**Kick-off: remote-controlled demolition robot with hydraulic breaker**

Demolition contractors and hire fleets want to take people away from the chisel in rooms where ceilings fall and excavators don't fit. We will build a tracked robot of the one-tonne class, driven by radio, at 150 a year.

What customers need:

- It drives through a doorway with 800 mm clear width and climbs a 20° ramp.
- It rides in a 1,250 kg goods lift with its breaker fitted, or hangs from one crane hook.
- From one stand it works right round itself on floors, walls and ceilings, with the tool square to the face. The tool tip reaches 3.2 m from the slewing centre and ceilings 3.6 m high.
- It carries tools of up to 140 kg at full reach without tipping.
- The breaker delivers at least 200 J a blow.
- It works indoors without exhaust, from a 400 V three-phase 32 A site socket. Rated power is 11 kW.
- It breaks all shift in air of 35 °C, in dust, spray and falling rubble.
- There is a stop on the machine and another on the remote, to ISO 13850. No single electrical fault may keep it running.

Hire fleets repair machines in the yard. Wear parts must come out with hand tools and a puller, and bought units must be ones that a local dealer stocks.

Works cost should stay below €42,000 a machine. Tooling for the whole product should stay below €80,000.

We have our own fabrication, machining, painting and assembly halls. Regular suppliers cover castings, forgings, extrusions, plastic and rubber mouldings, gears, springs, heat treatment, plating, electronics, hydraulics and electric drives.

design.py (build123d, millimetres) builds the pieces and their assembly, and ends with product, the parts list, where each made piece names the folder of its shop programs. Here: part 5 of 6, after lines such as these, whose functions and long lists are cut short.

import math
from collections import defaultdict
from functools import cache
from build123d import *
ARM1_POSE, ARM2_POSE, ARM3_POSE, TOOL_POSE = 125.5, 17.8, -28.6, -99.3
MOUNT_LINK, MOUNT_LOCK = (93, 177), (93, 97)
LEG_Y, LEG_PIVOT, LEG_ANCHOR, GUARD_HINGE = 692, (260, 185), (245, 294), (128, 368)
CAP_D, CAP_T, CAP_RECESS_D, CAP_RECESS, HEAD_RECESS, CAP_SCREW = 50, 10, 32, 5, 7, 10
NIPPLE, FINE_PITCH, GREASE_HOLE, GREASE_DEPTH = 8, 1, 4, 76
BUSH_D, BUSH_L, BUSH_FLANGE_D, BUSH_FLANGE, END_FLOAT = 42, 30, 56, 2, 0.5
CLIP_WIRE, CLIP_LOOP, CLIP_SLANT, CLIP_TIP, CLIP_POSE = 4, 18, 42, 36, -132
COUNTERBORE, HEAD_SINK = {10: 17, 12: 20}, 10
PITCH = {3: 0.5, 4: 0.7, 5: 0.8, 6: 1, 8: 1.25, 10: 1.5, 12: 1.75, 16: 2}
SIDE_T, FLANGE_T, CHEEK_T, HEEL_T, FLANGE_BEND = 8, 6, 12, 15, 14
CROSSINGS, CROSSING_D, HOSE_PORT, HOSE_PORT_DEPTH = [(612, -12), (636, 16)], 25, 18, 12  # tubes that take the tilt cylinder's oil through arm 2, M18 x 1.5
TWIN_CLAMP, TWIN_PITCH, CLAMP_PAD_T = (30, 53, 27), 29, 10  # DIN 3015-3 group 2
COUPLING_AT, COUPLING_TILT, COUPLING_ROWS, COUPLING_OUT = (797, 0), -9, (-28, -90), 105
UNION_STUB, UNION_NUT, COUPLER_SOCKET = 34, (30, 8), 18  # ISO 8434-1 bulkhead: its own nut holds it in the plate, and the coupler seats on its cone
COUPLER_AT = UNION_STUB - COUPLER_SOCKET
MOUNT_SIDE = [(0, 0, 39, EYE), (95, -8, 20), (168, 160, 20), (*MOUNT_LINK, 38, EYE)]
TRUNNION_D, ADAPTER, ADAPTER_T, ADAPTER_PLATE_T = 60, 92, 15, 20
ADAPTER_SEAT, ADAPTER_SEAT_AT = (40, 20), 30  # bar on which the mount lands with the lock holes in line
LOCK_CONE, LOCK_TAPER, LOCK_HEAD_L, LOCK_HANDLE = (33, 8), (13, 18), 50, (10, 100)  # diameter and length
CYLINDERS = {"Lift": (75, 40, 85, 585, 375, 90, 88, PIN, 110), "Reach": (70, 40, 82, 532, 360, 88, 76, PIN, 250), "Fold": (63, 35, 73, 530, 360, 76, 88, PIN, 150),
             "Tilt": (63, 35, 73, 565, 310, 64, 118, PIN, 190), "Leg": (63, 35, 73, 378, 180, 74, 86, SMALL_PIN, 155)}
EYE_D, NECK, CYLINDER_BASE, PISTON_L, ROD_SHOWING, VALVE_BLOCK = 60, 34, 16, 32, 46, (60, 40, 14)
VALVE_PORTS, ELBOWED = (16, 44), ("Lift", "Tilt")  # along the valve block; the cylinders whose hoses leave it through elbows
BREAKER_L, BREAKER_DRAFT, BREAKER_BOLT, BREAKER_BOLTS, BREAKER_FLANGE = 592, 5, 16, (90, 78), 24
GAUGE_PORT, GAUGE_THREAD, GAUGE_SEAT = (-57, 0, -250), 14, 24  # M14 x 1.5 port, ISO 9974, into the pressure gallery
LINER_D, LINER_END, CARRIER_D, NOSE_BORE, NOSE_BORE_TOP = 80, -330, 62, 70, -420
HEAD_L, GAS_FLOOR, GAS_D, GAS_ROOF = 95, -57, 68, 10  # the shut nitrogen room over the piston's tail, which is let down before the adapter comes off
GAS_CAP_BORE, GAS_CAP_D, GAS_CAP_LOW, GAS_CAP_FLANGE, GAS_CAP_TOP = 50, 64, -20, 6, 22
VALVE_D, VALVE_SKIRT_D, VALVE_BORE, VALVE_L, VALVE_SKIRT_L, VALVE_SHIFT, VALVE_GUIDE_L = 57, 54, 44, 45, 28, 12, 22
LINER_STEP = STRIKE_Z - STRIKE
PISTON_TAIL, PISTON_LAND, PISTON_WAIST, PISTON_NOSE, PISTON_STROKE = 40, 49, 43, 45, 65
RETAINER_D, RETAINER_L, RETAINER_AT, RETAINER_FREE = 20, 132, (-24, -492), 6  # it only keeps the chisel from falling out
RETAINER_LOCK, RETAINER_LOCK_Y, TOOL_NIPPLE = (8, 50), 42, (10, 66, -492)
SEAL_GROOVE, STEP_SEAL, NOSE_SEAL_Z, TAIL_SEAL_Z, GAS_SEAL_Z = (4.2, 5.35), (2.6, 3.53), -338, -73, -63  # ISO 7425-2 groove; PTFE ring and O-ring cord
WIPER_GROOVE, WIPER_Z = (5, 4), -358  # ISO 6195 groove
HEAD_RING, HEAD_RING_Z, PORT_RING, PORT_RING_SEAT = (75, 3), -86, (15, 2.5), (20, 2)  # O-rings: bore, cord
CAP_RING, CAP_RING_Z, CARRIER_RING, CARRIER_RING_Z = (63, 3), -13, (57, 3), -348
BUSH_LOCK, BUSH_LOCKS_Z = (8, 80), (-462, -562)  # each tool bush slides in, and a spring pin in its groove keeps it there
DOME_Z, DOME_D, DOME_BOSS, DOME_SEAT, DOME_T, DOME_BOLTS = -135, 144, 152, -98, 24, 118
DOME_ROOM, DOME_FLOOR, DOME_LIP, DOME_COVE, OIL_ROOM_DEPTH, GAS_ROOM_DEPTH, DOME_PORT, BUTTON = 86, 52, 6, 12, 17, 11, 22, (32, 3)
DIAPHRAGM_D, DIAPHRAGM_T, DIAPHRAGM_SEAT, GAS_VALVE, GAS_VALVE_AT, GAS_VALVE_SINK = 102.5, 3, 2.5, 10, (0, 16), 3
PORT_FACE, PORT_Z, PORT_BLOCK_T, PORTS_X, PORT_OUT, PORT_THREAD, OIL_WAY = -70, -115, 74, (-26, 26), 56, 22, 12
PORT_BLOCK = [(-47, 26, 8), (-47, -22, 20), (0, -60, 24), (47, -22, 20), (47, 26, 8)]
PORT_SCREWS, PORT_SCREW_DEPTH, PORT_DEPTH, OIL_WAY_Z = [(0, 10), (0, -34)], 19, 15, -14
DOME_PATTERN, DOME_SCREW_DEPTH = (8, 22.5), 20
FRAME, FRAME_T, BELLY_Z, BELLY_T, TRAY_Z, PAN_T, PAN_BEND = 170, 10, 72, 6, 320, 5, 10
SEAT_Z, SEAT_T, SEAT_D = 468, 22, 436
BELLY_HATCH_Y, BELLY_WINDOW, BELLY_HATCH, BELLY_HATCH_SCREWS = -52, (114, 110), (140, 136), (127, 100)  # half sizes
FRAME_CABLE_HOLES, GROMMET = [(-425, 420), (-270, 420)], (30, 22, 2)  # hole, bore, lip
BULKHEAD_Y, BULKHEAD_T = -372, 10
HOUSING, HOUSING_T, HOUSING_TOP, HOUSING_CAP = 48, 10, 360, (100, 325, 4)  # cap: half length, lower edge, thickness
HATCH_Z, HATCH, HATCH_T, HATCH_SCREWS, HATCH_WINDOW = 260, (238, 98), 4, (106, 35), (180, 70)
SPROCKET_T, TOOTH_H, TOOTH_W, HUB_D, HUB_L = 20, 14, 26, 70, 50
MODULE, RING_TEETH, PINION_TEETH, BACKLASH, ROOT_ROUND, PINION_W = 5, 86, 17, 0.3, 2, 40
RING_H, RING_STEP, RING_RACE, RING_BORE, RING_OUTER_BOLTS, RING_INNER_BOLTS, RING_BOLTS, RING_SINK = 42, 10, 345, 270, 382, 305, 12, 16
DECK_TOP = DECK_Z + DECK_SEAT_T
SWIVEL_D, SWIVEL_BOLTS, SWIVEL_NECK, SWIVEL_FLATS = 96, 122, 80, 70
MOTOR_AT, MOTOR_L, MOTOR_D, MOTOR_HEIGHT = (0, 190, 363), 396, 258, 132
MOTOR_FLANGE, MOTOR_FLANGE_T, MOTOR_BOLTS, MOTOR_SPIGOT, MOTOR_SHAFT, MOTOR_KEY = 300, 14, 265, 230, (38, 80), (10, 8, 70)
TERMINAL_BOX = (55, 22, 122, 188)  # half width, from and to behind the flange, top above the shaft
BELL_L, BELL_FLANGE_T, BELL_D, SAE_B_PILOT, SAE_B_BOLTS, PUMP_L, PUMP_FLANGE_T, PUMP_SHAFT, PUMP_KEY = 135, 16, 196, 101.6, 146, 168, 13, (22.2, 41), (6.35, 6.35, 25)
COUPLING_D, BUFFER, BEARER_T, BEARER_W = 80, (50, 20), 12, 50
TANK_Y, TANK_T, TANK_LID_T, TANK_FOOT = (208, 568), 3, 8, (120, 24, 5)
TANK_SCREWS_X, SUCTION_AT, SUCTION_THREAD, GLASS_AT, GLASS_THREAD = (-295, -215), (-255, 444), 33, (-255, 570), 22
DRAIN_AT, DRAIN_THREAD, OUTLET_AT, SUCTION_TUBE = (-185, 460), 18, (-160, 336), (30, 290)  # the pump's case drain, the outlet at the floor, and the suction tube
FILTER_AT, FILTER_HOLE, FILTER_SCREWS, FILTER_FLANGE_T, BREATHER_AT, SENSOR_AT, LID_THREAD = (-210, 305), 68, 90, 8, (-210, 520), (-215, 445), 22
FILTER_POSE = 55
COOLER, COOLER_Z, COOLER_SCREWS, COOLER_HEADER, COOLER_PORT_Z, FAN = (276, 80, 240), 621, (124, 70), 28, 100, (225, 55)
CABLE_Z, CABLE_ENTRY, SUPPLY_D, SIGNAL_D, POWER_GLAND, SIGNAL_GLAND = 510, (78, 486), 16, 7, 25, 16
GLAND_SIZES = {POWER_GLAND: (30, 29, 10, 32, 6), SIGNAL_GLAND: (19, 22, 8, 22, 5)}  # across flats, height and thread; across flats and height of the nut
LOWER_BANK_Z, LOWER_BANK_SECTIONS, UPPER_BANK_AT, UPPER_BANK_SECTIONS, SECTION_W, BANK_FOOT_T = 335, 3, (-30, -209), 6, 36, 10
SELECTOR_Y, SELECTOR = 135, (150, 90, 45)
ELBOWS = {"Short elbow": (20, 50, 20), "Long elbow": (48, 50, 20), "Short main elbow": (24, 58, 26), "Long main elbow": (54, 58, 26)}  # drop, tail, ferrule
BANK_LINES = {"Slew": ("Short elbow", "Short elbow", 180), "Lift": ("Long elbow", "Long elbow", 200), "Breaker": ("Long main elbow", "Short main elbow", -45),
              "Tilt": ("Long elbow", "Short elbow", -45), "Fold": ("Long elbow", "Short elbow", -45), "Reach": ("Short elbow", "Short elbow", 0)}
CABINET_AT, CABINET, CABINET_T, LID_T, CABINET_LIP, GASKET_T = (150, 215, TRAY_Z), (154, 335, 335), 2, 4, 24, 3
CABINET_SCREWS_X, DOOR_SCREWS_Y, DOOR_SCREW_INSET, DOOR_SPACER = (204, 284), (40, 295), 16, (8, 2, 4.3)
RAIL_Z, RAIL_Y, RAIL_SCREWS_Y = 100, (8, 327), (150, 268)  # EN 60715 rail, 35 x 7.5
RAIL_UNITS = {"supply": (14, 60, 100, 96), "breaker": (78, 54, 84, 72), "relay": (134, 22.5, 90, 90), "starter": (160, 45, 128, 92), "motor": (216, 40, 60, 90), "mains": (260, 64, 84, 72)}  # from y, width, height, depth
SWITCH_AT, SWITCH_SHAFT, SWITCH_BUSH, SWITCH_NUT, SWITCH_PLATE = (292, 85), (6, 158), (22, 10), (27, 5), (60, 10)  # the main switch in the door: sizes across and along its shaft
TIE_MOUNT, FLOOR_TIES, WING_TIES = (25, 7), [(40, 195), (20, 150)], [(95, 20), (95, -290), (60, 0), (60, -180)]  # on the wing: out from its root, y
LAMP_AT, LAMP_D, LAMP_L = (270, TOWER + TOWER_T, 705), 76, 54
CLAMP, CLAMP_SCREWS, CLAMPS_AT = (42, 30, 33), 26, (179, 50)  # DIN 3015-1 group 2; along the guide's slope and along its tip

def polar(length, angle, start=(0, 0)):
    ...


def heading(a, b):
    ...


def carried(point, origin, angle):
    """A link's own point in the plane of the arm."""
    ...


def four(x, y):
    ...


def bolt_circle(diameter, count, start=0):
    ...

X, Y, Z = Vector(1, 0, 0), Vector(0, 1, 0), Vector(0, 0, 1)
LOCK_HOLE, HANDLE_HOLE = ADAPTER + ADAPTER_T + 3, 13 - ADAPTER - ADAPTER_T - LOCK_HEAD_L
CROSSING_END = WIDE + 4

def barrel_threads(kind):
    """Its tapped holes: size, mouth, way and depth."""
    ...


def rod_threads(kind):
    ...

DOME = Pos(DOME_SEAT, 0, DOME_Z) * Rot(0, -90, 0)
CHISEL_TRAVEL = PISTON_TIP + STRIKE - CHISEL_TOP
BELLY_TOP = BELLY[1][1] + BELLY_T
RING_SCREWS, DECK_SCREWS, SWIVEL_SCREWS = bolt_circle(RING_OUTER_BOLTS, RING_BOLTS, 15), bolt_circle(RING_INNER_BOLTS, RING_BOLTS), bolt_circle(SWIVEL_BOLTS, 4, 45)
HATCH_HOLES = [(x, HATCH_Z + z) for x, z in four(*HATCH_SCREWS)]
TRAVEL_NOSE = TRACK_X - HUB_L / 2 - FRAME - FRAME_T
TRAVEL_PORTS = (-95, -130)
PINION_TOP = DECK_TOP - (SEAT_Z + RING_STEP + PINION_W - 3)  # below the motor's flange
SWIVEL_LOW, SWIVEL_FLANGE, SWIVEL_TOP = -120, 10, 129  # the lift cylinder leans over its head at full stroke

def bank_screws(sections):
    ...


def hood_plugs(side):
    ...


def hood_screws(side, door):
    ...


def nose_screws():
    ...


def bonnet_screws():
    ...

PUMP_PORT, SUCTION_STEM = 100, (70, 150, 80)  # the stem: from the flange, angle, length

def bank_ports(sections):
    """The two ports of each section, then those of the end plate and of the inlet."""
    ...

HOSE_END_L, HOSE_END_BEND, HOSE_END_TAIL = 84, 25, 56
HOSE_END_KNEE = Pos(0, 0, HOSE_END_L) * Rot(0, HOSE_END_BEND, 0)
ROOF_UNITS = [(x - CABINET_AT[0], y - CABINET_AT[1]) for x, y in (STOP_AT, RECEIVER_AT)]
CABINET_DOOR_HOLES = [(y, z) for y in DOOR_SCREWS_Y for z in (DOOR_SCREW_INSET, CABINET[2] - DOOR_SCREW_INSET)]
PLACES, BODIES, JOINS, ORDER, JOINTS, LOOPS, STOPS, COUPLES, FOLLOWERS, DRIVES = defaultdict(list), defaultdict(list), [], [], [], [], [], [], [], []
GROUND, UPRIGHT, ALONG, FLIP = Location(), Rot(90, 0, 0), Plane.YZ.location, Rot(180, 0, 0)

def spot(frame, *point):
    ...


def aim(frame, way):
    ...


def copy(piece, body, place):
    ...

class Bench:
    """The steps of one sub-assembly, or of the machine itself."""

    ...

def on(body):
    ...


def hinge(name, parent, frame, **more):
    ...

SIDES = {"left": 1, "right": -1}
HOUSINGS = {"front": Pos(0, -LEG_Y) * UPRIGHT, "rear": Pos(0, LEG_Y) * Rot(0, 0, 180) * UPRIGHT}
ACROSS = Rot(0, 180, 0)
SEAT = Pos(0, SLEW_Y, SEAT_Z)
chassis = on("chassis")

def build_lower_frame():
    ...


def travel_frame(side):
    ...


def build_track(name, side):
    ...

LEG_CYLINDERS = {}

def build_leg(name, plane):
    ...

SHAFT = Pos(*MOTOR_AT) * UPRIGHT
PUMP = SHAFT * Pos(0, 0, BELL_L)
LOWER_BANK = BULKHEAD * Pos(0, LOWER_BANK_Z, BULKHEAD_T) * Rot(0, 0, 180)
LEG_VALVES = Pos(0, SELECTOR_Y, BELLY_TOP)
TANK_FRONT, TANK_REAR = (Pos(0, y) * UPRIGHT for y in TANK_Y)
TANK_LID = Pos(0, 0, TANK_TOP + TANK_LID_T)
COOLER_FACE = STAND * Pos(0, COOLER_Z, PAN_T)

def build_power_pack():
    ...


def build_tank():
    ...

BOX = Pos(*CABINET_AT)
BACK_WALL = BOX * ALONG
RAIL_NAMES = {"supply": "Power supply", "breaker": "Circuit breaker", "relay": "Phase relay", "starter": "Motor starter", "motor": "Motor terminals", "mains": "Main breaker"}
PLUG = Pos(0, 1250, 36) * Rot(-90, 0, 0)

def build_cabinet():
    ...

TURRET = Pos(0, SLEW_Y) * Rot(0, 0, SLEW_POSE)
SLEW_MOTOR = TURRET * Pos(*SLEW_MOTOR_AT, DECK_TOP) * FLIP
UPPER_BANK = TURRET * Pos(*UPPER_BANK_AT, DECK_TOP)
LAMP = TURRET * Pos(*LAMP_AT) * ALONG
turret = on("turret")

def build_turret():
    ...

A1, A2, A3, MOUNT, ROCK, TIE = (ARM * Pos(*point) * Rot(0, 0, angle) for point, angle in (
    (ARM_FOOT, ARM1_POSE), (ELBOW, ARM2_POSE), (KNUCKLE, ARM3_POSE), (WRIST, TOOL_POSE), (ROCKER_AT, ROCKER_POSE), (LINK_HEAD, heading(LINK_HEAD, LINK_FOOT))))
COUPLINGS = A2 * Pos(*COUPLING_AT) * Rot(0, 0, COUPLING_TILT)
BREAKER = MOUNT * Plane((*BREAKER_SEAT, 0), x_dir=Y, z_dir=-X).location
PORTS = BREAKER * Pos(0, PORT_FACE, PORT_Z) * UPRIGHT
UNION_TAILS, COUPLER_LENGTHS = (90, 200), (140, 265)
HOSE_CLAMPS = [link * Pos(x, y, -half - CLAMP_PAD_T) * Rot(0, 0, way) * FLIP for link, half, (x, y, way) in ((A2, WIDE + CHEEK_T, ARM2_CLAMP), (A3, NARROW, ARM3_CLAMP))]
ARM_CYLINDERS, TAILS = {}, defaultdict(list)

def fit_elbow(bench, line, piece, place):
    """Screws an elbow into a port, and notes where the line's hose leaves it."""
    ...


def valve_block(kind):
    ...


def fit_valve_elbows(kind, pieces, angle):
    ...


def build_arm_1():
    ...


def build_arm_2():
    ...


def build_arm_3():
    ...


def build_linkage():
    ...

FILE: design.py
def build_breaker():
    bench = Bench("tool")
    body = bench.put("Breaker body", BREAKER)

    def sealed(piece, way, *seals):
        aside = Bench("tool")
        name = aside.put(piece, BREAKER)
        for seal, z in seals:
            aside.put(seal, BREAKER * Pos(0, 0, z), -Z, 25, press=[name])  # sprung into its groove
        bench.take(piece.lower(), aside, BREAKER, way, 300)
        return name

    liner = bench.put("Liner", BREAKER, Z, 360, press=[body])
    sealed("Seal carrier", -Z, ("Nose seal", NOSE_SEAL_Z), ("Wiper", WIPER_Z), ("Carrier O-ring", CARRIER_RING_Z))
    thrust = bench.put("Upper tool bush", BREAKER, -Z, 200)
    bench.put("Lower tool bush", BREAKER, -Z, 100)
    for z in BUSH_LOCKS_Z:
        bench.put("Bush lock", BREAKER * Pos(-BUSH_LOCK[1] / 2, NOSE_BORE / 2, z) * ALONG, Z, 120, press=[body])
    chisel = Bench("chisel", bench.steps).put("Chisel", BREAKER, -Z, 250)
    retainer = bench.put("Retainer", BREAKER * Pos(RETAINER_AT[0], 0, RETAINER_AT[1]) * UPRIGHT, Z, 200)
    bench.put("Retainer lock", BREAKER * Pos(RETAINER_AT[0] - RETAINER_LOCK[1] / 2, RETAINER_LOCK_Y, RETAINER_AT[1]) * ALONG, -Z, 120, press=[body, retainer])
    bench.put("Grease nipple", BREAKER * Pos(*TOOL_NIPPLE) * Rot(-90, 0, 0), Z, 20)
    bench.put("Gauge plug", BREAKER * Pos(*GAUGE_PORT) * Rot(0, -90, 0), Z, 30)
    piston = Bench("piston", bench.steps).put("Piston", BREAKER, Z, 400)
    valve = Bench("control valve", bench.steps).put("Control valve", BREAKER, Z, 200)
    head = sealed("Back head", Z, ("Gas seal", GAS_SEAL_Z), ("Tail seal", TAIL_SEAL_Z), ("Head O-ring", HEAD_RING_Z))
    roof = sealed("Gas cap", Z, ("Cap O-ring", CAP_RING_Z))
    bench.put("Gas valve", BREAKER * Pos(0, 0, GAS_CAP_TOP), Z, 30)
    dome, membrane = BREAKER * DOME, Bench("tool")
    membrane.put("Diaphragm", dome, overmould=[membrane.put("Diaphragm button", dome * Pos(0, 0, -OIL_ROOM_DEPTH - BUTTON[1]))])
    bench.take("diaphragm", membrane, dome, Z, 60)
    bench.put("Accumulator cover", dome)
    bench.several("Screw M10x30", dome, bolt_circle(DOME_BOLTS, *DOME_PATTERN), DOME_T - HEAD_SINK)
    bench.put("Gas valve", dome * Pos(*GAS_VALVE_AT, DOME_T - GAS_VALVE_SINK), Z, 30)
    block = Bench("tool")
    block.put("Port block", PORTS)
    for x in PORTS_X:
        block.put("Port O-ring", PORTS * Pos(x, OIL_WAY_Z, PORT_RING_SEAT[1] / 2), -Z, 20)
    bench.take("port block", block, PORTS, Z, 100)
    bench.several("Screw M12x80", PORTS, PORT_SCREWS, PORT_BLOCK_T - HEAD_SINK, 100)
    bench.several("Hose end", PORTS * Rot(-90, 0, 0), [(x, -PORT_OUT) for x in PORTS_X], PORT_BLOCK[0][1])
    adapter = Bench("tool")
    base = adapter.put("Adapter plate", BREAKER)
    cheeks = adapter.pair("Adapter cheek", MOUNT, ADAPTER, ADAPTER_T, [[base]] * 2)
    edge = MOUNT * Pos(*MOUNT_SIDE[2][:2]) * Rot(0, 0, heading(MOUNT_SIDE[2], MOUNT_SIDE[1]))
    adapter.put("Adapter seat", edge * Pos(ADAPTER_SEAT_AT, 0), -Y, 250, weld=cheeks)
    bench.take("adapter", adapter, BREAKER, Z, 100)
    bench.several("Bolt M16x65", BREAKER, four(*BREAKER_BOLTS), ADAPTER_PLATE_T, 80)
    for side in (1, -1):
        bench.several("Lock nut M16", BREAKER * FLIP, [(x, y) for x, y in four(*BREAKER_BOLTS) if side * y > 0], BREAKER_FLANGE, 28)
        bench.then(Vector(aim(BREAKER, -Y)) * 100 * side)
    turret.take("breaker", bench, MOUNT, -Y, 120)
    lock = MOUNT * Pos(*MOUNT_LOCK) * Rot(0, 0, CLIP_POSE - TOOL_POSE)
    key = Bench("lock pin")
    pin_ = key.put("Lock pin", lock)
    key.put("Lock pin handle", lock * Pos(-LOCK_HANDLE[1] / 2, 0, HANDLE_HOLE) * ALONG, Z, 90, press=[pin_])
    turret.take("lock pin", key, lock, -Z, 260)
    on("lock pin").put("Spring clip", lock * Pos(0, 0, LOCK_HOLE), -X, 60, snap=[pin_])
    hinge("lock pin", "tool", lock, holds_by="hand")  # it lies free to turn between its head and its clip

    def slide(name, z, ends, mover, stops, **more):
        JOINTS.append({"name": name, "type": "slide", "on": "tool", "moves": name, "at": spot(BREAKER, 0, 0, z), "axis": aim(BREAKER, Z), "range": ends, **more})
        STOPS.extend({"joint": name, "at": end, "between": [mover, stop]} for end, stop in zip(ends, stops))

    slide("chisel", -BREAKER_L, [0, CHISEL_TRAVEL], chisel, [retainer, thrust], holds_by="load", after={"piston": PISTON_STROKE / 2})
    slide("control valve", -HEAD_L - VALVE_L, [0, VALVE_SHIFT], valve, [liner, head], holds_by="load")
    slide("piston", LINER_STEP, [0, PISTON_STROKE], piston, [liner, roof], holds_by="load")  # the oil throws it up and down by itself while the breaker's valve is open


def fit_hose_fittings():
    ports = [(line, piece, UPPER_BANK * Pos(*port) * Rot(0, 0, angle)) for (line, (*pieces, angle)), pair in zip(BANK_LINES.items(), bank_ports(UPPER_BANK_SECTIONS)) for piece, port in zip(pieces, pair)]
    for port in sorted(ports, key=lambda port: ELBOWS[port[1]]):
        fit_elbow(turret, *port)
    fit_valve_elbows("Lift", ["Short elbow"] * 2, 90)
    fit_valve_elbows("Tilt", ["Short elbow", "Long elbow"], 190)
    for line, turn, angle in (("Near crossing", GROUND, 194), ("Far crossing", FLIP, -8)):
        for point in CROSSINGS:
            fit_elbow(on("arm 2"), line, "Short elbow", A2 * Pos(*point) * turn * Pos(0, 0, CROSSING_END) * Rot(0, 0, angle))
    for body, place in zip(("arm 2", "arm 3"), HOSE_CLAMPS):
        on(body).put("Twin clamp", place, Z, 40)
        on(body).put("Bolt M8x35", place * Pos(0, 0, TWIN_CLAMP[2]), Z, 45)


def fit_covers():
    turret.put("Upper valve bank", UPPER_BANK, Z, 400)
    turret.several("Screw M8x20", UPPER_BANK, bank_screws(UPPER_BANK_SECTIONS), BANK_FOOT_T, 30)
    fit_hose_fittings()
    turret.put("Lamp", LAMP, Z, 60)
    turret.put("Bolt M8x16", LAMP * FLIP * Pos(0, 0, FLANGE_T), Z, 25)
    door = BACK_WALL * Pos(0, 0, CABINET[0])
    leaf = Bench("chassis")
    panel = leaf.put("Cabinet door", door * Pos(0, 0, DOOR_SPACER[1]))
    for point in CABINET_DOOR_HOLES:
        leaf.put("Door spacer", door * Pos(*point), -Z, 20, weld=[panel])  # they limit the gasket's squeeze, and earth the door
    leaf.put("Door gasket", door, -Z, 20, glue=[panel])
    switch = door * Pos(*SWITCH_AT, DOOR_SPACER[1] + CABINET_T)
    leaf.step([copy(piece, "chassis", switch) for piece in ("Switch plate", "Switch knob")], switch, Z, 30)
    leaf.put("Switch nut", switch * FLIP * Pos(0, 0, CABINET_T), Z, 20)
    chassis.take("cabinet door", leaf, door, Z, 12)
    chassis.then(450 * Z)
    chassis.several("Button screw M4x8", door, CABINET_DOOR_HOLES, DOOR_SPACER[1] + CABINET_T, 15)
    hatch = Pos(0, BELLY_HATCH_Y, BELLY_TOP - BELLY_T) * Rot(0, 0, 90) * FLIP
    chassis.put("Belly hatch", hatch)
    chassis.several("Button screw M6x10", hatch, four(*BELLY_HATCH_SCREWS), HATCH_T)
    for plane in HOUSINGS.values():
        chassis.put("Housing cover", plane * Pos(0, 0, HOUSING))
        chassis.several("Button screw M6x12", plane, HATCH_HOLES, HOUSING + HATCH_T)
    for name, side in SIDES.items():
        for piece, way in (("hood", (0, side, 0.15)), ("door", (-1, 0.7 * side, 0))):
            turret.put(f"{name.title()} {piece}", TURRET, way, 40)
            turret.then(240 * Z, 600 * Vector(aim(TURRET, way)))
            for place in hood_screws(side, piece == "door"):
                turret.cover_screw(TURRET * place.location)
        for place in hood_plugs(side):
            turret.put("Hood plug", TURRET * place.location, Z, 20, snap=[f"{name.title()} hood-1"])
    for piece, way, screws in (("Bonnet", Z, bonnet_screws()), ("Nose", (0, -1, 0.02), nose_screws())):
        chassis.put(piece, GROUND, way, 450)
        for place in screws:
            chassis.cover_screw(place.location)


build_lower_frame()
for side_name, side_sign in SIDES.items():
    build_track(side_name, side_sign)
for leg_name, leg_plane in (("front left leg", HOUSINGS["front"]), ("front right leg", HOUSINGS["front"] * ACROSS), ("rear right leg", HOUSINGS["rear"]), ("rear left leg", HOUSINGS["rear"] * ACROSS)):
    build_leg(leg_name, leg_plane)
for stage in (build_power_pack, build_tank, build_cabinet, build_turret, build_arm_1, build_arm_2, build_arm_3, build_linkage, build_breaker, fit_covers):
    stage()


# ---------------------------------------------------------------- Hydraulic hoses

HOSES = []
SUCTION_HOSE, MAIN_HOSE, SERVICE_HOSE, PILOT_HOSE, HOSE_WRAP = 34, 21, 15, 11, 60  # over DN25, DN12, DN8 and DN5 compact hose, and the spiral wrap
PIPE = 15  # DN12 hose bears bends of 90 mm radius and DN8 of 55; steel pipe 15 x 1.5 takes the main flow round the tighter ones in the lower frame
LOWER, TOP = ("chassis", GROUND), ("turret", TURRET)
ON_1, ON_2, ON_3, ON_TOOL = ("arm 1", A1), ("arm 2", A2), ("arm 3", A3), ("tool", MOUNT)


def via(link, *points):
    """Stations on a link: x, y, z and, where it is fixed, the way the hose runs."""
    body, frame = link
    return [(body, Vector(spot(frame, *point[:3])), Vector(aim(frame, point[3])) if point[3:] else None) for point in points]


def hose(diameter, *stretches, finish="black rubber"):
    stations = [station for stretch in stretches for station in stretch]
    through = []
    for k, (body, point, way) in enumerate(stations):
        if way is None:
            before, after = point - stations[k - 1][1], stations[k + 1][1] - point
            way = (before / before.length**2 + after / after.length**2).normalized()
        through.append([body, list(point), list(way)])
    HOSES.append({"d": diameter, "finish": finish, "through": through})


def pipe(*stretches):
    hose(PIPE, *stretches, finish="zinc steel")


def from_lower_bank(section, port):
    """Out of a port, round under the bank and back through the bulkhead."""
    x, y, z = spot(LOWER_BANK, *bank_ports(LOWER_BANK_SECTIONS)[section][port])
    radius = z - 250
    return via(LOWER, (x, y, z, -Y), (x, y - radius, 250, -Z), (x, y, z - 2 * radius, Y), (x, BULKHEAD_Y, z - 2 * radius, Y))


def out_of(line, number):
    return via(TAILS[line][number], (0, 0, 0, X))


def into(line, number):
    return via(TAILS[line][number], (0, 0, 0, -X))


def through_clamp(body, clamp, side):
    return via((body, HOSE_CLAMPS[clamp]), *[(end * TWIN_CLAMP[0] / 2, side * TWIN_PITCH / 2, TWIN_CLAMP[2] / 2, X) for end in (-1, 1)])


# The loops under the hood, two to a line. They unroll as arm 1 swings out, pay up to 90 mm through the strap as arm 2 opens, and stay above their least radius.
HOOD_LOOPS = {
    "Slew": ([(-275, -77, 649, (-1, 10, -1)), (-241, 59, 639, (5, 9, 0)), (-176, 138, 635, (8, 7, 0))],
             [(-287, -134, 646, (-3, 9, -1)), (-297, -41, 640, (1, 10, 0)), (-193, 143, 652, (8, 6, 1))]),
    "Lift": ([(-248, -222, 672, (-9, 4, -3)), (-285, -109, 664, (6, 8, 2))],
             [(-268, -216, 637, (-6, 7, -3)), (-298, -99, 665, (5, 6, 6))]),
    "Breaker": ([(89, -316, 652, (10, 0, -3)), (171, -172, 608, (-4, 9, 1)), (49, -84, 664, (-8, 2, 5))],
                [(98, -270, 686, (10, 2, -2)), (136, -99, 665, (-8, 6, 1)), (23, -80, 708, (-8, -1, 6))]),
    "Tilt": ([(162, -272, 595, (6, 7, -4)), (152, -151, 585, (-6, 7, 3)), (34, -94, 654, (-8, 1, 6))],
             [(121, -239, 682, (8, 5, 1)), (188, -108, 673, (-5, 9, 0)), (77, -82, 696, (-9, -3, 3))]),
    "Fold": ([(144, -288, 649, (9, 3, -3)), (171, -165, 628, (-6, 8, 2)), (11, -113, 723, (-8, 0, 7))],
             [(137, -240, 703, (9, 5, 1)), (175, -130, 689, (-2, 10, 0)), (49, -82, 725, (-9, -3, 3))]),
    "Reach": ([(182, -171, 641, (8, 6, -3)), (213, -82, 664, (-3, 7, 6))],
              [(191, -214, 640, (8, 4, -3)), (227, -65, 677, (-5, 5, 7))]),
}


def from_upper_bank(line, number):
    return out_of(line, number) + via(TOP, *HOOD_LOOPS[line][number])


def lay_supply_hoses():
    along, angle, length = SUCTION_STEM
    pump, swivel = ("chassis", PUMP), ("chassis", SEAT)
    hose(SUCTION_HOSE, via(("chassis", TANK_FRONT), (*SUCTION_AT, 34, Z)), via(LOWER, (-204, 28, 438)), via(pump, (*polar(length, angle), along, (*polar(-1, angle), 0))))
    pipe(from_lower_bank(-1, 0))
    hose(MAIN_HOSE, from_lower_bank(-1, 0)[-1:], via(LOWER, (78, -215, 272, (0, 1, 1.1))), via(pump, (84, 0, PUMP_PORT + 16, -Z)))
    pipe(from_lower_bank(-2, 0), via(LOWER, (-50, -215, 215)), via(swivel, (-20, 14, SWIVEL_LOW - 50, Z), (-20, 14, SWIVEL_LOW, Z)))
    pipe(from_lower_bank(-1, 1), via(swivel, (14, -20, SWIVEL_LOW, Z)))
    hose(PILOT_HOSE, via(pump, (-22, -75, 140, -X)), via(LOWER, (-80, -120, 310), (-92, -160, 365)), via(swivel, (-SWIVEL_D / 2, 0, -60, X)))
    hose(PILOT_HOSE, via(pump, (0, -75, 160, Z)), via(LOWER, (-70, -200, 268), (-120, BULKHEAD_Y, 255), (-138, -425, 295)), via(("chassis", LOWER_BANK), (LOWER_BANK_SECTIONS * SECTION_W / 2 + 31, 0, 55, -X)))
    hose(SERVICE_HOSE, via(pump, (-58, 20, 140, -X)), via(LOWER, (-136, -10, 385, Y), (-150, 75, 412)), via(("chassis", TANK_FRONT), (*DRAIN_AT, 30, -Z)))
    hose(MAIN_HOSE, via(swivel, (SWIVEL_D / 2, 0, -50, X)), via(LOWER, (142, -76, 417, (0, 10, 0)), (125, 33, 420, (-1, 10, 1)), (118, 239, 536, (-1, 6, 8)), (120, 393, 698, (1, 9, 5))),
         via(("chassis", COOLER_FACE), (COOLER_SCREWS[0], COOLER_PORT_Z, COOLER[1] + 20, -Z)))
    hose(MAIN_HOSE, via(("chassis", COOLER_FACE), (-COOLER_SCREWS[0], COOLER_PORT_Z, COOLER[1] + 20, Z)), via(LOWER, (-133, 429, 704, (-3, -9, -5)), (-152, 389, 677, (-5, -8, -4.6))),
         via(("chassis", TANK_LID * Pos(*FILTER_AT) * Rot(0, 0, FILTER_POSE)), (52, 0, 32, -X)))
    # Pressure, return and load signal, from the swivel to the upper bank: hoses, so that only the deck's stop turns the spool
    flat, inlet, low, high = SWIVEL_FLATS / 2, UPPER_BANK_AT[0] - UPPER_BANK_SECTIONS * SECTION_W / 2 - 31, DECK_TOP + 21, DECK_TOP + 47
    for z in (low, high):
        hose(MAIN_HOSE, via(TOP, (-6, flat, z, Y), (-6, 70, z, Y), (-156, 220, z, -X), (-306, 70, z, -Y), (-306, -98, z + 6, -Y), (-204, -200, z + 6, X), (inlet, -200, z + 6, X)))
    hose(PILOT_HOSE, via(TOP, (-8, -flat, high, -Y), (-8, -60, high, -Y), (-58, -110, high, -X), (-195, -110, high + 26, -X), (-254, -169, high + 26, -Y), (-195, -228, high + 26, X), (inlet, -228, high + 26, X)))


# A leg's hoses rise in a bow inside the housing, which pays out as the leg folds, and pass the leg's boss on either side of the barrel.
LEG_HOSE_BOW, LEG_HOSE_SPREAD = (135, 335), 24


def lay_undercarriage_hoses():
    for port, along in enumerate(TRAVEL_PORTS):
        for section, side in ((0, 1), (2, -1)):
            x = side * (FRAME + FRAME_T + along)
            hose(SERVICE_HOSE, from_lower_bank(section, port), via(LOWER, (x, SELECTOR_Y - 60, 165, Y)), via(("chassis", travel_frame(side)), (-50, 0, along, X)))
        hose(SERVICE_HOSE, from_lower_bank(1, port), via(("chassis", LEG_VALVES), (0, -SELECTOR[1] / 2, 35 - 23 * port, Y)))
    valve = CYLINDERS["Leg"][-1]
    for name, (barrel, _) in LEG_CYLINDERS.items():
        side, end = math.copysign(1, barrel.position.X), math.copysign(1, barrel.position.Y)
        for port in (-1, 1):
            x, y, z = side * (34 + 11 * port), end * (LEG_Y - 18 * port), BELLY_TOP + 24
            if end < 0:
                start = via(LOWER, (x, SELECTOR_Y - SELECTOR[1] / 2, z, -Y), (x + 70 * side, -160, z + 30), (x + 72 * side, BULKHEAD_Y, 200), (x + 72 * side, -555, 195), (x + 30 * side, HOUSING - LEG_Y, HATCH_Z - 12))
            else:
                start = via(LOWER, (11 * side, SELECTOR_Y + SELECTOR[1] / 2, z + 11 * port, Y), (10 * side, 505, 130 + 8 * port), (16 * side, 575, 160 + 8 * port), (x, LEG_Y - HOUSING, HATCH_Z - 12))
            flank = port * aim(barrel, Z)[1] * -end
            bow = via(LOWER, (side * LEG_HOSE_BOW[0], y, LEG_HOSE_BOW[1], side * X), (side * 240, y, 252))
            hose(PILOT_HOSE, start, bow, via((name + " barrel", barrel), (70, -38, LEG_HOSE_SPREAD * flank, X), (valve, -44, 11 * flank, X)))


def up_arm_1(line, number):
    """The hoses are laid with a slow twist inside the wrap, so that the thick ones take the widest loops below it."""
    first, *rest = [(x, *carried(BUNDLE_SEATS[line][number], (y, z), twist)) for (x, y, z), twist in zip(BUNDLE, BUNDLE_TWIST)]
    return from_upper_bank(line, number) + via(ON_1, (*first, BUNDLE_WAYS[0]), *rest)


BUNDLE = [(300, 86, 90), (394, 71, 90), (530, 40, 90), (600, 14, 94)]
BUNDLE_WAYS, BUNDLE_TWIST, WRAP_TURNS, WRAP_EDGE = [(1, -0.13, 0), (1, -0.42, 0.08)], (150, 115, 30, 0), 10, 4
BUNDLE_SEATS = {"Breaker": [(-17, 7), (3, 17)], "Tilt": [(-16, -13), (0, -17)], "Fold": [(18, -11), (18, 5)]}


def wrap_bundle():
    """The spiral wrap, and the raised edge where each turn laps the last."""
    hose(HOSE_WRAP, via(ON_1, (*BUNDLE[0], BUNDLE_WAYS[0]), *BUNDLE[1:-1], (*BUNDLE[-1], BUNDLE_WAYS[1])))
    middle, steps = Edge.make_spline(BUNDLE, [Vector(way) for way in BUNDLE_WAYS]), 6 * WRAP_TURNS
    edge = []
    for step in range(steps + 1):
        along = middle % (step / steps)
        out = along.cross(Z).normalized().rotate(Axis((0, 0, 0), along), 60 * step)
        edge.append((*(middle @ (step / steps) + out * HOSE_WRAP / 2), along.cross(out) * math.pi * HOSE_WRAP + along * middle.length / WRAP_TURNS))
    hose(WRAP_EDGE, via(ON_1, *edge))


def lay_arm_hoses():
    wrap_bundle()
    over = ([(64, 32, 87), (109, 74, 60), (220, 86, -20), (326, 75, -72), (441, 29, -120), (513, -43, -134)],
            [(28, 5, 94), (107, 91, 54), (226, 102, -21), (336, 90, -77), (466, 32, -124), (524, -22, -135)])
    along = ([(113, -40, 90), (221, -22, 87), (338, -35, 83), (450, -47, 84)], [(94, -31, 87), (215, -5, 87), (340, -19, 84), (457, -29, 84)])
    knuckle = ([(-51, -170, -100), (34, -207, -103), (135, -249, -105), (230, -246, -105), (299, -175, -100), (287, -81, -86)],
               [(-73, -142, -100), (11, -174, -103), (97, -216, -105), (184, -235, -105), (265, -192, -101), (270, -107, -87)])
    crest = ([(128, 22, -80), (114, 57, -86), (127, 102, -94)], [(106, -14, -76), (65, 52, -74), (77, 94, -72)])
    for number, k in enumerate((-1, 1)):
        hose(SERVICE_HOSE, from_upper_bank("Slew", number), via(("turret", SLEW_MOTOR), (-32, 60, -110 - 14 * k, X)))
        hose(SERVICE_HOSE, from_upper_bank("Lift", number), into("Lift valve", number))
        hose(SERVICE_HOSE, from_upper_bank("Reach", number), via(("reach barrel", valve_block("Reach")), (-50, -11 * k, 9, X), (0, -11 * k, 9, X)))
        hose(SERVICE_HOSE, up_arm_1("Fold", number), via(ON_2, *over[number]), via(("fold barrel", valve_block("Fold")), (VALVE_PORTS[number], 0, VALVE_BLOCK[2], -Z)))
        # The tilt cylinder's oil crosses inside arm 2. Beyond it two clamps keep the hoses' loop outside the fold cylinder, its guards and the heel.
        hose(SERVICE_HOSE, up_arm_1("Tilt", number), via(ON_2, *along[number]), into("Near crossing", number))
        hose(SERVICE_HOSE, out_of("Far crossing", number), through_clamp("arm 2", 0, -k), via(ON_3, *knuckle[number]), through_clamp("arm 3", 1, -k), via(ON_3, *crest[number]), into("Tilt valve", 1 - number))
    runs = ([(35, 4, 115), (105, 93, 111), (229, 120, 106), (349, 89, 104), (461, 44, 108), (582, 10, 110)], [(86, -6, 115), (208, 34, 108), (338, 15, 104), (459, -25, 105)])
    tails = ([(119, -106, 96, (9, -1, 3)), (248, -127, 169, (8, -2, 6)), (401, -154, 265, (9, -1, 5)), (573, -164, 330, (10, 0, 2))],
             [(163, -84, 137, (9, 2, 4)), (320, -105, 243, (8, -3, 6)), (420, -140, 312, (8, -2, 5)), (532, -159, 359, (10, -1, 3))])
    bows = ([(104, -60, 319, (-1.1, 8.9, -3.0)), (93, 80, 197, (3.5, 4.1, -9.0))], [(107, -11, 334, (-1.1, 8.9, -4.0)), (94, 132, 197, (3.5, 4.1, -9.0))])  # the slack for arm 3 and the tilt
    for port, (row, x) in enumerate(zip(COUPLING_ROWS, PORTS_X)):
        line, knee = ("arm 2", COUPLINGS * Pos(0, row, COUPLING_OUT)), ("tool", PORTS * Rot(-90, 0, 0) * Pos(x, -PORT_OUT, PORT_BLOCK[0][1]) * HOSE_END_KNEE)
        hose(MAIN_HOSE, up_arm_1("Breaker", 1 - port), via(ON_2, *runs[port]), via(line, (-UNION_TAILS[port], 0, 0, X)))
        hose(MAIN_HOSE, via(line, (COUPLER_AT + COUPLER_LENGTHS[port], 0, 0, X)), via(ON_3, *tails[port]), via(ON_TOOL, *bows[port]), via(knee, (0, 0, HOSE_END_TAIL, -Z)))


lay_supply_hoses()
lay_undercarriage_hoses()
lay_arm_hoses()


# ---------------------------------------------------------------- Wiring

HARNESSES = []
PHASES = [("L1", "brown"), ("L2", "black"), ("L3", "grey"), ("PE", "green-yellow")]
MOTOR_PHASES = [("U", "brown"), ("V", "black"), ("W", "grey"), PHASES[3]]
MOTOR_AMPS, FAN_AMPS, SAFE_AMPS = 22, 3.3, 6.2
BUS = [("SAFE", "brown"), ("GND", "blue"), ("CANH", "white"), ("CANL", "black")]


def wire_end(owner, by, frame, point, out, **more):
    return {"on": owner, "by": by, "at": spot(frame, *point), "out": aim(frame, out), **more}


def socket(reference):
    return {"board": "Controller board-1", "ref": reference, "out": [1, 0, 0], "keyed": "coding pins", "fitted_in_place": True}

def terminals(kind, deck, depth, poles):
    """Screw terminals on the upper (1) or lower (-1) deck of a rail unit; poles: their places from its middle."""
    start, wide, high, _ = RAIL_UNITS[kind]
    frame = BOX * Pos(depth, start + wide / 2, RAIL_Z + deck * high / 2)
    return wire_end(RAIL_NAMES[kind] + "-1", "ferrule", frame, (0, sum(poles) / len(poles), 0), deck * Z, pins={str(pin): spot(frame, 0, y, 0) for pin, y in enumerate(poles, 1)})


def gland(size, number):
    place = PLACES[f"Gland M{size}"][number - 1]
    return {"by": f"Gland M{size}-{number}", "at": spot(place, 0, 0, 8), "along": aim(place, Z)}


def tie_mount(number, bundle):
    place = PLACES["Tie mount"][number - 1]
    return {"tie": f"Tie mount-{number}", "at": spot(place, 0, 0, TIE_MOUNT[1] + bundle / 2), "along": [0, 1, 0]}


def harness(name, after, first, last, way, **contents):
    """One run between two ends; way: its lengths, points and holds in turn."""
    holds = {f"hold {k}": item for k, item in enumerate(way) if isinstance(item, dict)}
    run = [f"hold {k}" if isinstance(item, dict) else item for k, item in enumerate(way)]
    HARNESSES.append({"name": name, "after": after, "ends": {"a": first, "b": last}, "holds": holds, "runs": [["a", *run, "b"]], **contents})


def wires(nets, size, amps):
    return [[net, f"a.{pin}", f"b.{pin}", f"{size} mm2 {colour} flex 600 V", amps * (net != "PE")] for pin, (net, colour) in enumerate(nets, 1)]


def cable(kind, diameter, nets, *amps):
    cores = [[net, str(pin), str(pin), colour, load] for pin, ((net, colour), load) in enumerate(zip(nets, amps), 1)]
    return [{"kind": kind, "d": diameter, "from": "a", "to": "b", "cores": cores}]


def wire_cabinet():
    inside, row, mains, poles = "Screw M4x8-4", (-15, -5, 5, 15), (-23, -5, 13, 27), (-18, 0, 18)
    harness("Starter feed", inside, terminals("mains", -1, 52, mains[:3]), terminals("starter", 1, 68, (-12, 0, 12)), [345, [228, 502, 342], [262, 480, 400], [262, 425, 505], [238, 400, 528]], wires=wires(PHASES[:3], 6, MOTOR_AMPS))
    harness("Starter output", inside, terminals("starter", -1, 68, (-12, 0, 12)), terminals("motor", -1, 68, row[:3]), [105, [218, 425, 332]], wires=wires(MOTOR_PHASES[:3], 6, MOTOR_AMPS))
    harness("Control feed", inside, terminals("mains", -1, 40, mains[:3]), terminals("breaker", -1, 40, poles), [115, tie_mount(1, 9.9), 115], wires=wires(PHASES[:3], 6, 1))
    fused = [(net + "F", colour) for net, colour in PHASES[:3]]
    harness("Phase sensing", inside, terminals("breaker", 1, 28, poles), terminals("relay", 1, 28, (-7, 0, 7)), [76, [178, 340, 494]], wires=wires(fused, 1, 0.1))
    harness("Supply input", inside, terminals("breaker", 1, 48, poles[:2]), terminals("supply", 1, 48, (5, 13)), [80, [198, 289, 496]], wires=wires(fused[:2], 1, 1))
    earth = PHASES[3:]
    stud = lambda number, out: wire_end(f"Earth stud-{number}", "ring M5", PLACES["Earth stud"][number - 1], (0, 0, 5), out, row=aim(PLACES["Earth stud"][number - 1], Z))
    harness("Motor earth", inside, terminals("mains", -1, 26, mains[3:]), terminals("motor", -1, 30, row[3:]), [105, [178, 502, 350]], wires=wires(earth, 6, 0))
    harness("Cabinet earth", inside, terminals("mains", -1, 10, mains[3:]), stud(2, X), [46], wires=wires(earth, 6, 0))
    harness("Frame earth", "Mains plug-1", stud(3, X), stud(1, Y), [105], wires=wires(earth, 6, 0))
    harness("Supply earth", inside, terminals("motor", -1, 20, (15,)), terminals("supply", -1, 20, (15,)), [130, tie_mount(2, 3.7), 115], wires=wires(earth, 2.5, 0))
    harness("24 V", inside, terminals("supply", 1, 72, (10, 18)), socket("J1"), [85], wires=wires([("VIN", "red"), ("GND", "blue")], 2.5, 9.7))
    roof = lambda name, point: wire_end(name, "lead", BOX, (*point, CABINET[2] - 8), -Z, row=[0, 1, 0])
    stop = [("+24V", "red", SAFE_AMPS), ("STOP1", "orange", SAFE_AMPS), ("COIL", "violet", 0.25), ("STOP2", "grey", 0.25)]
    harness("Stop button", inside, socket("J2"), roof("Stop button-1", ROOF_UNITS[0]), [145], wires=[[net, f"a.{pin}", f"b.{pin}", f"1 mm2 {colour} flex 600 V", amps] for pin, (net, colour, amps) in enumerate(stop, 1)])
    radio = [("+24V", "red"), *BUS[1:], ("STOP1", "orange"), BUS[0], ("STOP2", "grey"), ("RUN", "violet")]
    harness("Receiver", inside, socket("J3"), roof("Receiver-1", ROOF_UNITS[1]), [85], cables=cable("8x0.75 twisted-pair cable", 8, radio, 0.2, 0.2, 0.05, 0.05, SAFE_AMPS, SAFE_AMPS, 0.25, 0.25))
    coil = {"a": socket("J4"), "relay": terminals("relay", 1, 68, (-4, 4)), "coil": terminals("starter", 1, 40, (-16, -8, 0, 8))}
    HARNESSES.append({"name": "Contactor coil", "after": inside, "ends": coil, "holds": {"fork": {"at": [225, 358, 520], "along": [0.6, 0, -0.8]}}, "runs": [["a", 45, "fork", 54, "relay"], ["fork", 65, "coil"]],
                      "wires": [[net, a, b, "0.75 mm2 red flex", 0.25] for net, a, b in (("SAFE", "a.1", "relay.1"), ("PHASE OK", "relay.2", "coil.1"), ("COIL", "coil.2", "a.2"), ("+24V", "a.3", "coil.3"), ("DROPPED", "coil.4", "a.4"))]})

    fitted = "Mains plug-1"
    clamps = [{"by": f"Cable clamp-{number}", "at": spot(place, 0, 0, CLAMP[2] / 2), "along": aim(place, Y)} for number, place in enumerate(PLACES["Cable clamp"], 1)]
    # Plug and motor have screw terminals behind their own glands
    harness("Mains", fitted, terminals("mains", 1, 57, mains), wire_end(fitted, "mould", PLUG, (0, 0, 0), -Z),
            [198, gland(POWER_GLAND, 3), 290, [68, 440, 530], [76, 500, 487], gland(POWER_GLAND, 1), 225, clamps[0], 187, clamps[1], 775, [0, 1080, 350]], cables=cable("4x6 H07RN-F cable", SUPPLY_D, PHASES, 23, 23, 23, 0))
    harness("Motor", fitted, terminals("motor", 1, 68, row), wire_end("Motor-1", "lead", SHAFT, (0, CABLE_Z - MOTOR_AT[2], -TERMINAL_BOX[2] - 22), -Z),
            [149, gland(POWER_GLAND, 2), 195], cables=cable("4x6 H07RN-F cable", SUPPLY_D, MOTOR_PHASES, *[MOTOR_AMPS] * 3, 0))


def wire_machine():
    fitted, swivel, bus = "Mains plug-1", "Swivel body-1", "screened twisted-pair PUR cable"
    (bank_y, hole_z), (ring_y, _) = FRAME_CABLE_HOLES
    legs = [BUS[0], *[(f"LEG{k}", colour) for k, colour in enumerate(("white", "blue", "black", "grey"), 1)]]
    lamp = [("SAFE", "red"), ("LAMP", "grey")]
    harness("Leg selector", fitted, socket("J7"), wire_end("Leg selector-1", "M12 5", LEG_VALVES, (47, 0, SELECTOR[2]), Z), [98, gland(SIGNAL_GLAND, 1), 485, [222, 150, 465], [152, 140, 400], [140, 135, 290]],
            cables=cable("5x0.75 PUR cable", SIGNAL_D, legs, 2, *[0.5] * 4))
    harness("Lower valves", fitted, socket("J5"), wire_end("Lower valve bank-1", "M12 4", LOWER_BANK, (2 - LOWER_BANK_SECTIONS * SECTION_W / 2, -80, 53), -X),
            [98, gland(SIGNAL_GLAND, 2), 255, [262, 135, 500], tie_mount(3, SIGNAL_D), 320, tie_mount(4, SIGNAL_D), 265, [FRAME, bank_y, hole_z]], cables=cable("4x0.75 " + bus, SIGNAL_D, BUS, 1.1, 1.1, 0.05, 0.05))
    harness("Slip ring", swivel, socket("J6"), wire_end(swivel, "Deutsch 6", SEAT, (*polar(SWIVEL_D / 2, -50), hole_z - SEAT_Z), (*polar(1, -50), 0), row=[0, 0, 1], fitted_in_place=True),
            [98, gland(SIGNAL_GLAND, 3), 300, [244, 130, 520], tie_mount(5, SIGNAL_D + 1), 184, tie_mount(6, SIGNAL_D + 1), 268, [FRAME, ring_y, hole_z]], cables=cable("6x0.75 " + bus, SIGNAL_D + 1, BUS + lamp, 2.1, 2.1, 0.05, 0.05, 0.75, 0.75))
    harness("Fan", fitted, socket("J8"), wire_end("Cooler-1", "Deutsch 2", COOLER_FACE, (0, 15, COOLER[1] + FAN[1] + 8), Z, row=[1, 0, 0]), [158, gland(SIGNAL_GLAND, 5), 215, [70, 345, 632]],
            cables=cable("2x1 PUR cable", SIGNAL_D, [("+FAN", "brown"), ("FAN", "blue")], FAN_AMPS, FAN_AMPS))
    harness("Oil sensor", fitted, socket("J9"), wire_end("Oil sensor-1", "M12 4", TANK_LID, (*SENSOR_AT, 24), Z, exit=[1, 0, 0]), [165, gland(SIGNAL_GLAND, 4), 380, [40, 432, 680], [-70, 436, 685]],
            cables=cable("3x0.75 PUR cable", SIGNAL_D, [("+24V", "brown"), ("LEVEL", "black"), ("HOT", "blue")], 0.01, 0.01, 0.01))
    # The swivel's slip ring carries its six cores on to the turret.
    spool = lambda side: wire_end("Swivel spool-1", "lead", TURRET, (16, side * SWIVEL_FLATS / 2, SEAT_Z + SWIVEL_TOP - 8), side * Y)
    actuators = wire_end("Upper valve bank-1", "M12 4", UPPER_BANK, (UPPER_BANK_SECTIONS * SECTION_W / 2 - 2, -68, 48), X)
    harness("Upper valves", "Lamp-1", spool(-1), actuators, [380, spot(TURRET, 50, -124, 585), spot(TURRET, 165, -190, 552)], cables=cable("4x0.75 " + bus, SIGNAL_D, BUS, 2.1, 2.1, 0.05, 0.05))
    harness("Lamp", "Lamp-1", spool(1), wire_end("Lamp-1", "Deutsch 2", LAMP, (0, -LAMP_D / 2, 30), -Y, row=aim(TURRET, Y)), [440, spot(TURRET, 60, 135, 585), spot(TURRET, 230, 150, 560), spot(TURRET, 292, 130, 590)],
            cables=cable("2x0.75 PUR cable", 5.5, lamp, 0.75, 0.75))


wire_cabinet()
wire_machine()


# ---------------------------------------------------------------- Parts list

S355, S235, C45, CRMO = "structural steel S355", "mild steel S235", "steel C45", "alloy steel 42CrMo4"
YELLOW, GREY, BLACK, ZINC = "#d9a521 paint", "#66635f paint", "#26272b paint", "zinc steel"
MADE = [
    (S355, YELLOW, "Arm 1 side, Arm 1 front, Arm 1 back, Arm 2 side, Arm 2 top, Arm 2 belly, Arm 3 side, Arm 3 top, Arm 3 belly, Arm 3 brow, Rear cheek, Front cheek, Foot boss, Elbow boss, Linkage boss, "
                   "Horn doubler, Heel doubler, Hose strap, Rocker, Rocker web, Link web, Leg left half, Leg right half, Leg belly, Leg doubler, Leg guard top, Leg guard side, Foot plate, Foot lug, "
                   "Foot doubler, Arm 2 doubler, Crest doubler, Toe doubler, Pin stop, Bridge stop, Heel stop, Crossing tube, Clamp pad, Crane pad"),
    (S355, GREY, "Frame side, Belly, Bulkhead, Ring seat, Motor bearer, Motor rail, Beam side, Beam outer side, Beam top, Beam arm, Adjuster plate, Fork arm, Fork bar, "
                 "Housing plate, Housing floor, Housing cover, Housing cap, Leg boss, Hinge tube, Cable guide"),
    (S235, GREY, "Cabinet tray, Tank tray, Tray end, Left wing, Right wing, Rear plate, Cooler stand, Vented pan, Belly hatch"),
    (S355, BLACK, "Reach rod guard, Fold rod guard, Fold barrel guard, Tilt rod guard, Tilt barrel guard, Coupling plate, Coupling foot, Mount side, Mount floor, Trunnion, Lock boss, Adapter plate, Adapter seat, "
                  "Sprocket, Idler hub, Idler disc, Deck, Deck seat, Turret rim, Tower plate, Lift lug, Lamp bracket, Hood stay"),
    (S355, "light grey paint", "Coupling roof"),
    (S235, "light grey paint", "Tank shell, Tank wall, Tank front, Tank rear, Tank baffle, Tank cover, Tank lid, Mounting foot, Cabinet wall, Cabinet floor, Cabinet roof, Cabinet door"),
    (CRMO, "steel", "Long pin, Elbow pin, Short pin, Leg pin, Linkage pin, Lug pin, Heel pin, Crest pin, Anchor pin, Lock pin, Slew pinion, Liner, Control valve, Back head, Upper tool bush, Lower tool bush, Chisel, Retainer"),
    ("case-hardening steel 16MnCr5", "steel", "Piston"),
    (C45, ZINC, "Pin cap, Guard cap, Anchor cap, Roller axle, Idler axle"),
    (C45, BLACK, "Roller"),
    (C45, "blackened steel", "Seal carrier, Gas cap, Wheel spacer"),
    ("brass C360", "brass", "Slide bush"),
    ("acetal (POM)", "black plastic", "Guard slide"),
    (C45, YELLOW, "Port block"),
    (CRMO, YELLOW, "Accumulator cover"),
    (CRMO, BLACK, "Sprocket hub"),
    ("wear steel 450 HB", BLACK, "Adapter cheek"),
    (S355, "steel", "Diaphragm button"),
    ("ductile iron", YELLOW, "Breaker body"),
    ("phosphor bronze", "bronze", "Bush"),
    ("ABS", YELLOW, "Right hood, Left hood, Right door, Left door, Nose, Bonnet"),
    ("rubber NR", "black rubber", "Sole"),
    ("rubber NBR", "black rubber", "Diaphragm, Tank gasket"),
    ("foam", "black rubber", "Door gasket"),
    ("FR4", "green plastic", "Controller board"),
]
STANDARDS = {"Bolt": "ISO4017", "Screw": "ISO4762", "Button screw": "ISO7380", "Sunk screw": "ISO10642", "Nut": "ISO4032", "Lock nut": "ISO10511"}


def thread(diameter, start, way, length, male=False, pitch=None):
    return {"male": male, "d": diameter, "pitch": pitch or PITCH.get(diameter, 1.5), "from": list(start), "to": list(Vector(start) + way * length)}


def unit(name, finish, kilograms, *threads, material="steel"):
    return {"bought": name, "material": material, "finish": finish, "grams": round(1000 * kilograms, 1), "threads": list(threads)}


def cylinder_units(kind):
    bore, rod, tube, closed, stroke = CYLINDERS[kind][:5]
    name = f"hydraulic cylinder {bore}/{rod} x {stroke}, {closed} closed, bushed cross-tube ends, load-holding valve, 210 bar"
    steel = lambda diameter, length: 7.85e-6 * math.pi * diameter**2 / 4 * length
    return {f"{kind} cylinder barrel": unit(name, BLACK, steel(tube, closed - NECK - ROD_SHOWING) - steel(bore, stroke + PISTON_L) + 2, *[thread(*hole) for hole in barrel_threads(kind)]),
            f"{kind} cylinder rod": unit(name, "chrome", steel(rod, closed - 70) + 2, *[thread(*hole) for hole in rod_threads(kind)], material="steel, hard chromed")}


TRAVEL_UNIT = "orbital hydraulic wheel motor 250 cm3 with spring brake, 32 mm keyed shaft, 200 bar"
SLEW_UNIT = "orbital hydraulic motor 200 cm3, SAE A, with spring brake and crossover reliefs, 200 bar"
RING_UNIT = "sealed four-point ball slewing bearing 270 x 440 x 52, 86 outer teeth of module 5"
SWIVEL_UNIT = "hydraulic rotary union, 3 ways, 250 bar, with 6-way slip ring 24 V 10 A"
MOTOR_UNIT = "induction motor IEC 132 B35 high output, 11 kW, 1450 rpm, 400 V 22 A"
PUMP_UNIT = "load-sensing axial piston pump 28 cm3, SAE B, 250 bar, with power limiter and a shuttle valve for two load signals"
SWITCH_UNIT = "door-coupling rotary handle for a main switch, red and yellow, padlockable, with seal, IP65"
CRANE_UNIT = "weld-on lifting point with forged folding ring, EN 1677-1, 1.5 t"
BOUGHT = {
    **{name: entry for kind in CYLINDERS for name, entry in cylinder_units(kind).items()},
    "Track": unit("rubber track 180 x 72 x 35 with steel inserts and cords", "black rubber", 28.5, material="rubber"),
    "Travel motor": unit(TRAVEL_UNIT, BLACK, 14),
    "Travel motor shaft": unit(TRAVEL_UNIT, "steel", 1.4, thread(CAP_SCREW, (0, 0, TRAVEL_NOSE + HUB_L - END_FLOAT), -Z, 20)),
    "Slew motor": unit(SLEW_UNIT, BLACK, 11),
    "Slew motor shaft": unit(SLEW_UNIT, "steel", 0.9, thread(CAP_SCREW, (0, 0, PINION_TOP + PINION_W - END_FLOAT), -Z, 20)),
    "Slew ring outer": unit(RING_UNIT, "blackened steel", 15),
    "Slew ring inner": unit(RING_UNIT, "blackened steel", 12, *[thread(12, (*point, RING_H + RING_STEP), -Z, 24) for point in DECK_SCREWS]),
    "Swivel body": unit(SWIVEL_UNIT, BLACK, 5.5),
    "Swivel spool": unit(SWIVEL_UNIT, "steel", 5),
    "Motor": unit(MOTOR_UNIT, "#3c5f86 paint", 62, material="aluminium"),
    "Motor rotor": unit(MOTOR_UNIT, "steel", 22),
    "Bell housing": unit("bell housing 300 x 135, IEC 132 to SAE B", "aluminium", 3.6, *[thread(12, (*point, BELL_L), -Z, 20) for point in bolt_circle(SAE_B_BOLTS, 2)],
                         *[thread(12, (*point, 0), Z, BELL_FLANGE_T) for point in bolt_circle(MOTOR_BOLTS, 4, 45)], material="aluminium"),
    "Jaw coupling": unit("jaw coupling size 38 with elastomer spider, keyed bores 38 and 22.2, 190 N m", "steel", 1.9),
    "Pump": unit(PUMP_UNIT, BLACK, 14, material="cast iron"),
    "Pump shaft": unit(PUMP_UNIT, "steel", 0.5),
    "Rubber buffer": unit("rubber-metal mount 50 x 20, M10 stud and M10 thread", "black rubber", 0.13, thread(10, (0, 0, 0), -Z, 10, True), thread(10, (0, 0, BUFFER[1]), -Z, 13), material="rubber NR"),
    "Lower valve bank": unit("load-sensing proportional valve bank, 3 sections, relief 200 bar, CAN actuators 24 V 0.35 A", "blackened steel", 15, material="cast iron"),
    "Upper valve bank": unit("load-sensing proportional valve bank, 6 sections, 250 bar, CAN actuators 24 V 0.35 A", "blackened steel", 25,
                             *[thread(HOSE_PORT, port, -Z, HOSE_PORT_DEPTH + 1) for pair in bank_ports(UPPER_BANK_SECTIONS) for port in pair], material="cast iron"),
    "Leg selector": unit("selector manifold with 4 solenoid cartridge valves, 250 bar, 24 V 12 W", ZINC, 5),
    "Cooler": unit("oil cooler 276 x 240 x 80, 0.13 kW/K at 40 l/min, with bypass valve and 225 mm fan 24 V 80 W", "aluminium", 8, *[thread(6, (*point, 0), Z, 14) for point in four(*COOLER_SCREWS)], material="aluminium"),
    "Return filter": unit("tank-top return filter 60 l/min, 10 um, with clogging indicator", "aluminium", 0.9, material="aluminium"),
    "Breather": unit("filler breather cap M22 x 1.5", "black plastic", 0.08, thread(LID_THREAD, (0, 0, 0), -Z, 10, True), material="PA6"),
    "Sight glass": unit("oil sight glass M22 x 1.5", "brass", 0.04, thread(GLASS_THREAD, (0, 0, 0), -Z, 9, True), material="brass"),
    "Oil sensor": unit("oil level and temperature switch M22 x 1.5, 24 V", "brass", 0.15, thread(LID_THREAD, (0, 0, 0), -Z, 10, True), material="brass"),
    "Suction fitting": unit("suction hose stem M33 x 2 with strainer tube", ZINC, 0.5, thread(SUCTION_THREAD, (0, 0, 0), -Z, 12, True, 2)),
    "Drain fitting": unit("stud union M18 x 1.5 with crimped DN8 hose end", ZINC, 0.1, thread(DRAIN_THREAD, (0, 0, 0), -Z, 12, True)),
    "Drain valve": unit("oil drain valve M18 x 1.5 with sealing ring and cap", "brass", 0.09, thread(DRAIN_THREAD, (0, 0, 0), -Z, TANK_LID_T, True), material="brass"),
    "Bulkhead nut": unit("bulkhead lock nut ISO 8434-1, M22 x 1.5", ZINC, 0.025, thread(PORT_THREAD, (0, 0, 0), Z, UNION_NUT[1])),
    "Short bulkhead union": unit("bulkhead union ISO 8434-1 15L, M22 x 1.5, with crimped DN12 hose end", ZINC, 0.35, thread(PORT_THREAD, (0, 0, 0), Z, UNION_STUB, True)),
    "Long bulkhead union": unit("bulkhead union ISO 8434-1 15L, M22 x 1.5, with check valve and crimped DN12 hose end", ZINC, 0.6, thread(PORT_THREAD, (0, 0, 0), Z, UNION_STUB, True)),
    "Short coupler": unit("flat-face coupling pair ISO 16028 DN12 with O-ring cone and crimped hose end", ZINC, 0.8, thread(PORT_THREAD, (0, 0, 0), Z, COUPLER_SOCKET)),
    "Long coupler": unit("flat-face coupling pair ISO 16028 DN12 with O-ring cone, extension and crimped hose end", ZINC, 1.4, thread(PORT_THREAD, (0, 0, 0), Z, COUPLER_SOCKET)),
    "Hose end": unit("stud union M22 x 1.5 with crimped DN12 hose end", ZINC, 0.25, thread(PORT_THREAD, (0, 0, 0), -Z, 12, True)),
    "Grease nipple": unit("grease nipple M8x1, DIN 71412 A, straight", ZINC, 0.0044, thread(NIPPLE, (0, 0, 0), -Z, 5.5, True, FINE_PITCH)),
    "Sprocket key": unit("parallel key DIN 6885 A 10 x 8 x 45, hardened and tempered", "steel", 0.027, material=CRMO),
    "Pinion key": unit("parallel key DIN 6885 A 10 x 8 x 36, hardened and tempered", "steel", 0.021, material=CRMO),
    "Motor key": unit("parallel key DIN 6885 A 10 x 8 x 70", "steel", 0.043),
    "Pump key": unit("parallel key 6.35 x 6.35 x 25, SAE J744", "steel", 0.007),
    "Cover washer": unit("extra large washer ISO 7094, 5.5 x 18 x 2", "blackened steel", 0.004),
    "Spring clip": unit("R-clip 4 mm with a finger loop, for a 25 mm pin", ZINC, 0.028, material="spring steel") | {"flexible": True},
    "Bearing inner ring": {"bought": "BEARING 6205"},  # 6205-2RS, sealed on both sides
    "Bearing outer ring": {"bought": "BEARING 6205"},
    "Rail": unit("mounting rail EN 60715, 35 x 7.5", ZINC, 0.11),
    "Power supply": unit("rail power supply, 400 V two-phase to 24 V 10 A", "aluminium", 0.9, material="PC"),
    "Circuit breaker": unit("circuit breaker, 3 poles, 400 V 2 A", "white plastic", 0.3, material="PA6"),
    "Phase relay": unit("phase-sequence relay 400 V", "white plastic", 0.1, material="PA6"),
    "Motor starter": unit("contactor with mirror contact and self-resetting overload relay, 11 kW 400 V 25 A, coil 24 V", "dark grey plastic", 0.85, material="PA6"),
    "Motor terminals": unit("terminal blocks 10 mm2 57 A, three poles and earth", "grey plastic", 0.1, material="PA6"),
    "Main breaker": unit("motor-protective circuit breaker and isolator, 3 poles, 400 V 22 to 32 A, set to 25 A, ambient-compensated to 60 C, with door shaft, twin terminals and earth terminal block", "white plastic", 0.45, material="PA6"),
    "Switch plate": unit(SWITCH_UNIT, "yellow plastic", 0.05, thread(SWITCH_BUSH[0], (0, 0, 0), -Z, SWITCH_BUSH[1], True), material="PA6"),
    "Switch knob": unit(SWITCH_UNIT, "red plastic", 0.03, material="PA6"),
    "Switch nut": unit("lock nut M22 x 1.5", "black plastic", 0.002, thread(SWITCH_BUSH[0], (0, 0, 0), Z, SWITCH_NUT[1]), material="PA6"),
    "Stop button": unit("emergency stop station, 40 mm mushroom, 2 NC, 24 V 10 A, IP66", "red plastic", 0.2, material="PC"),
    "Receiver": unit("radio receiver 24 V 3 W with CAN output and two monitored stop relays 8 A, range 100 m", "dark grey plastic", 0.35, material="PA6"),
    "Lamp": unit("LED work lamp 24 V 18 W, IP67", BLACK, 0.45, thread(8, (0, 0, 0), Z, 12), material="aluminium"),
    "Gland M25": unit("cable gland M25 x 1.5 for 9 to 17 mm", "grey plastic", 0.02, thread(25, (0, 0, 0), -Z, 10, True), material="PA6"),
    "Gland M16": unit("cable gland M16 x 1.5 for 4.5 to 10 mm", "grey plastic", 0.007, thread(16, (0, 0, 0), -Z, 8, True, 1.5), material="PA6"),
    **{f"Gland nut M{size}": unit(f"gland lock nut M{size} x 1.5", "grey plastic", 0.003, thread(size, (0, 0, 0), Z, sizes[-1], pitch=1.5), material="PA6") for size, sizes in GLAND_SIZES.items()},
    "Spring pin": unit("slotted spring pin ISO 8752 12 x 140", "blackened steel", 0.08),
    **{name: unit(f"PTFE step seal with O-ring, ISO 7425-2, rod {rod}, 400 bar, 15 m/s", "black rubber", 0.005, material="rubber NBR") for name, rod in (("Nose seal", PISTON_NOSE), ("Tail seal", PISTON_TAIL))},
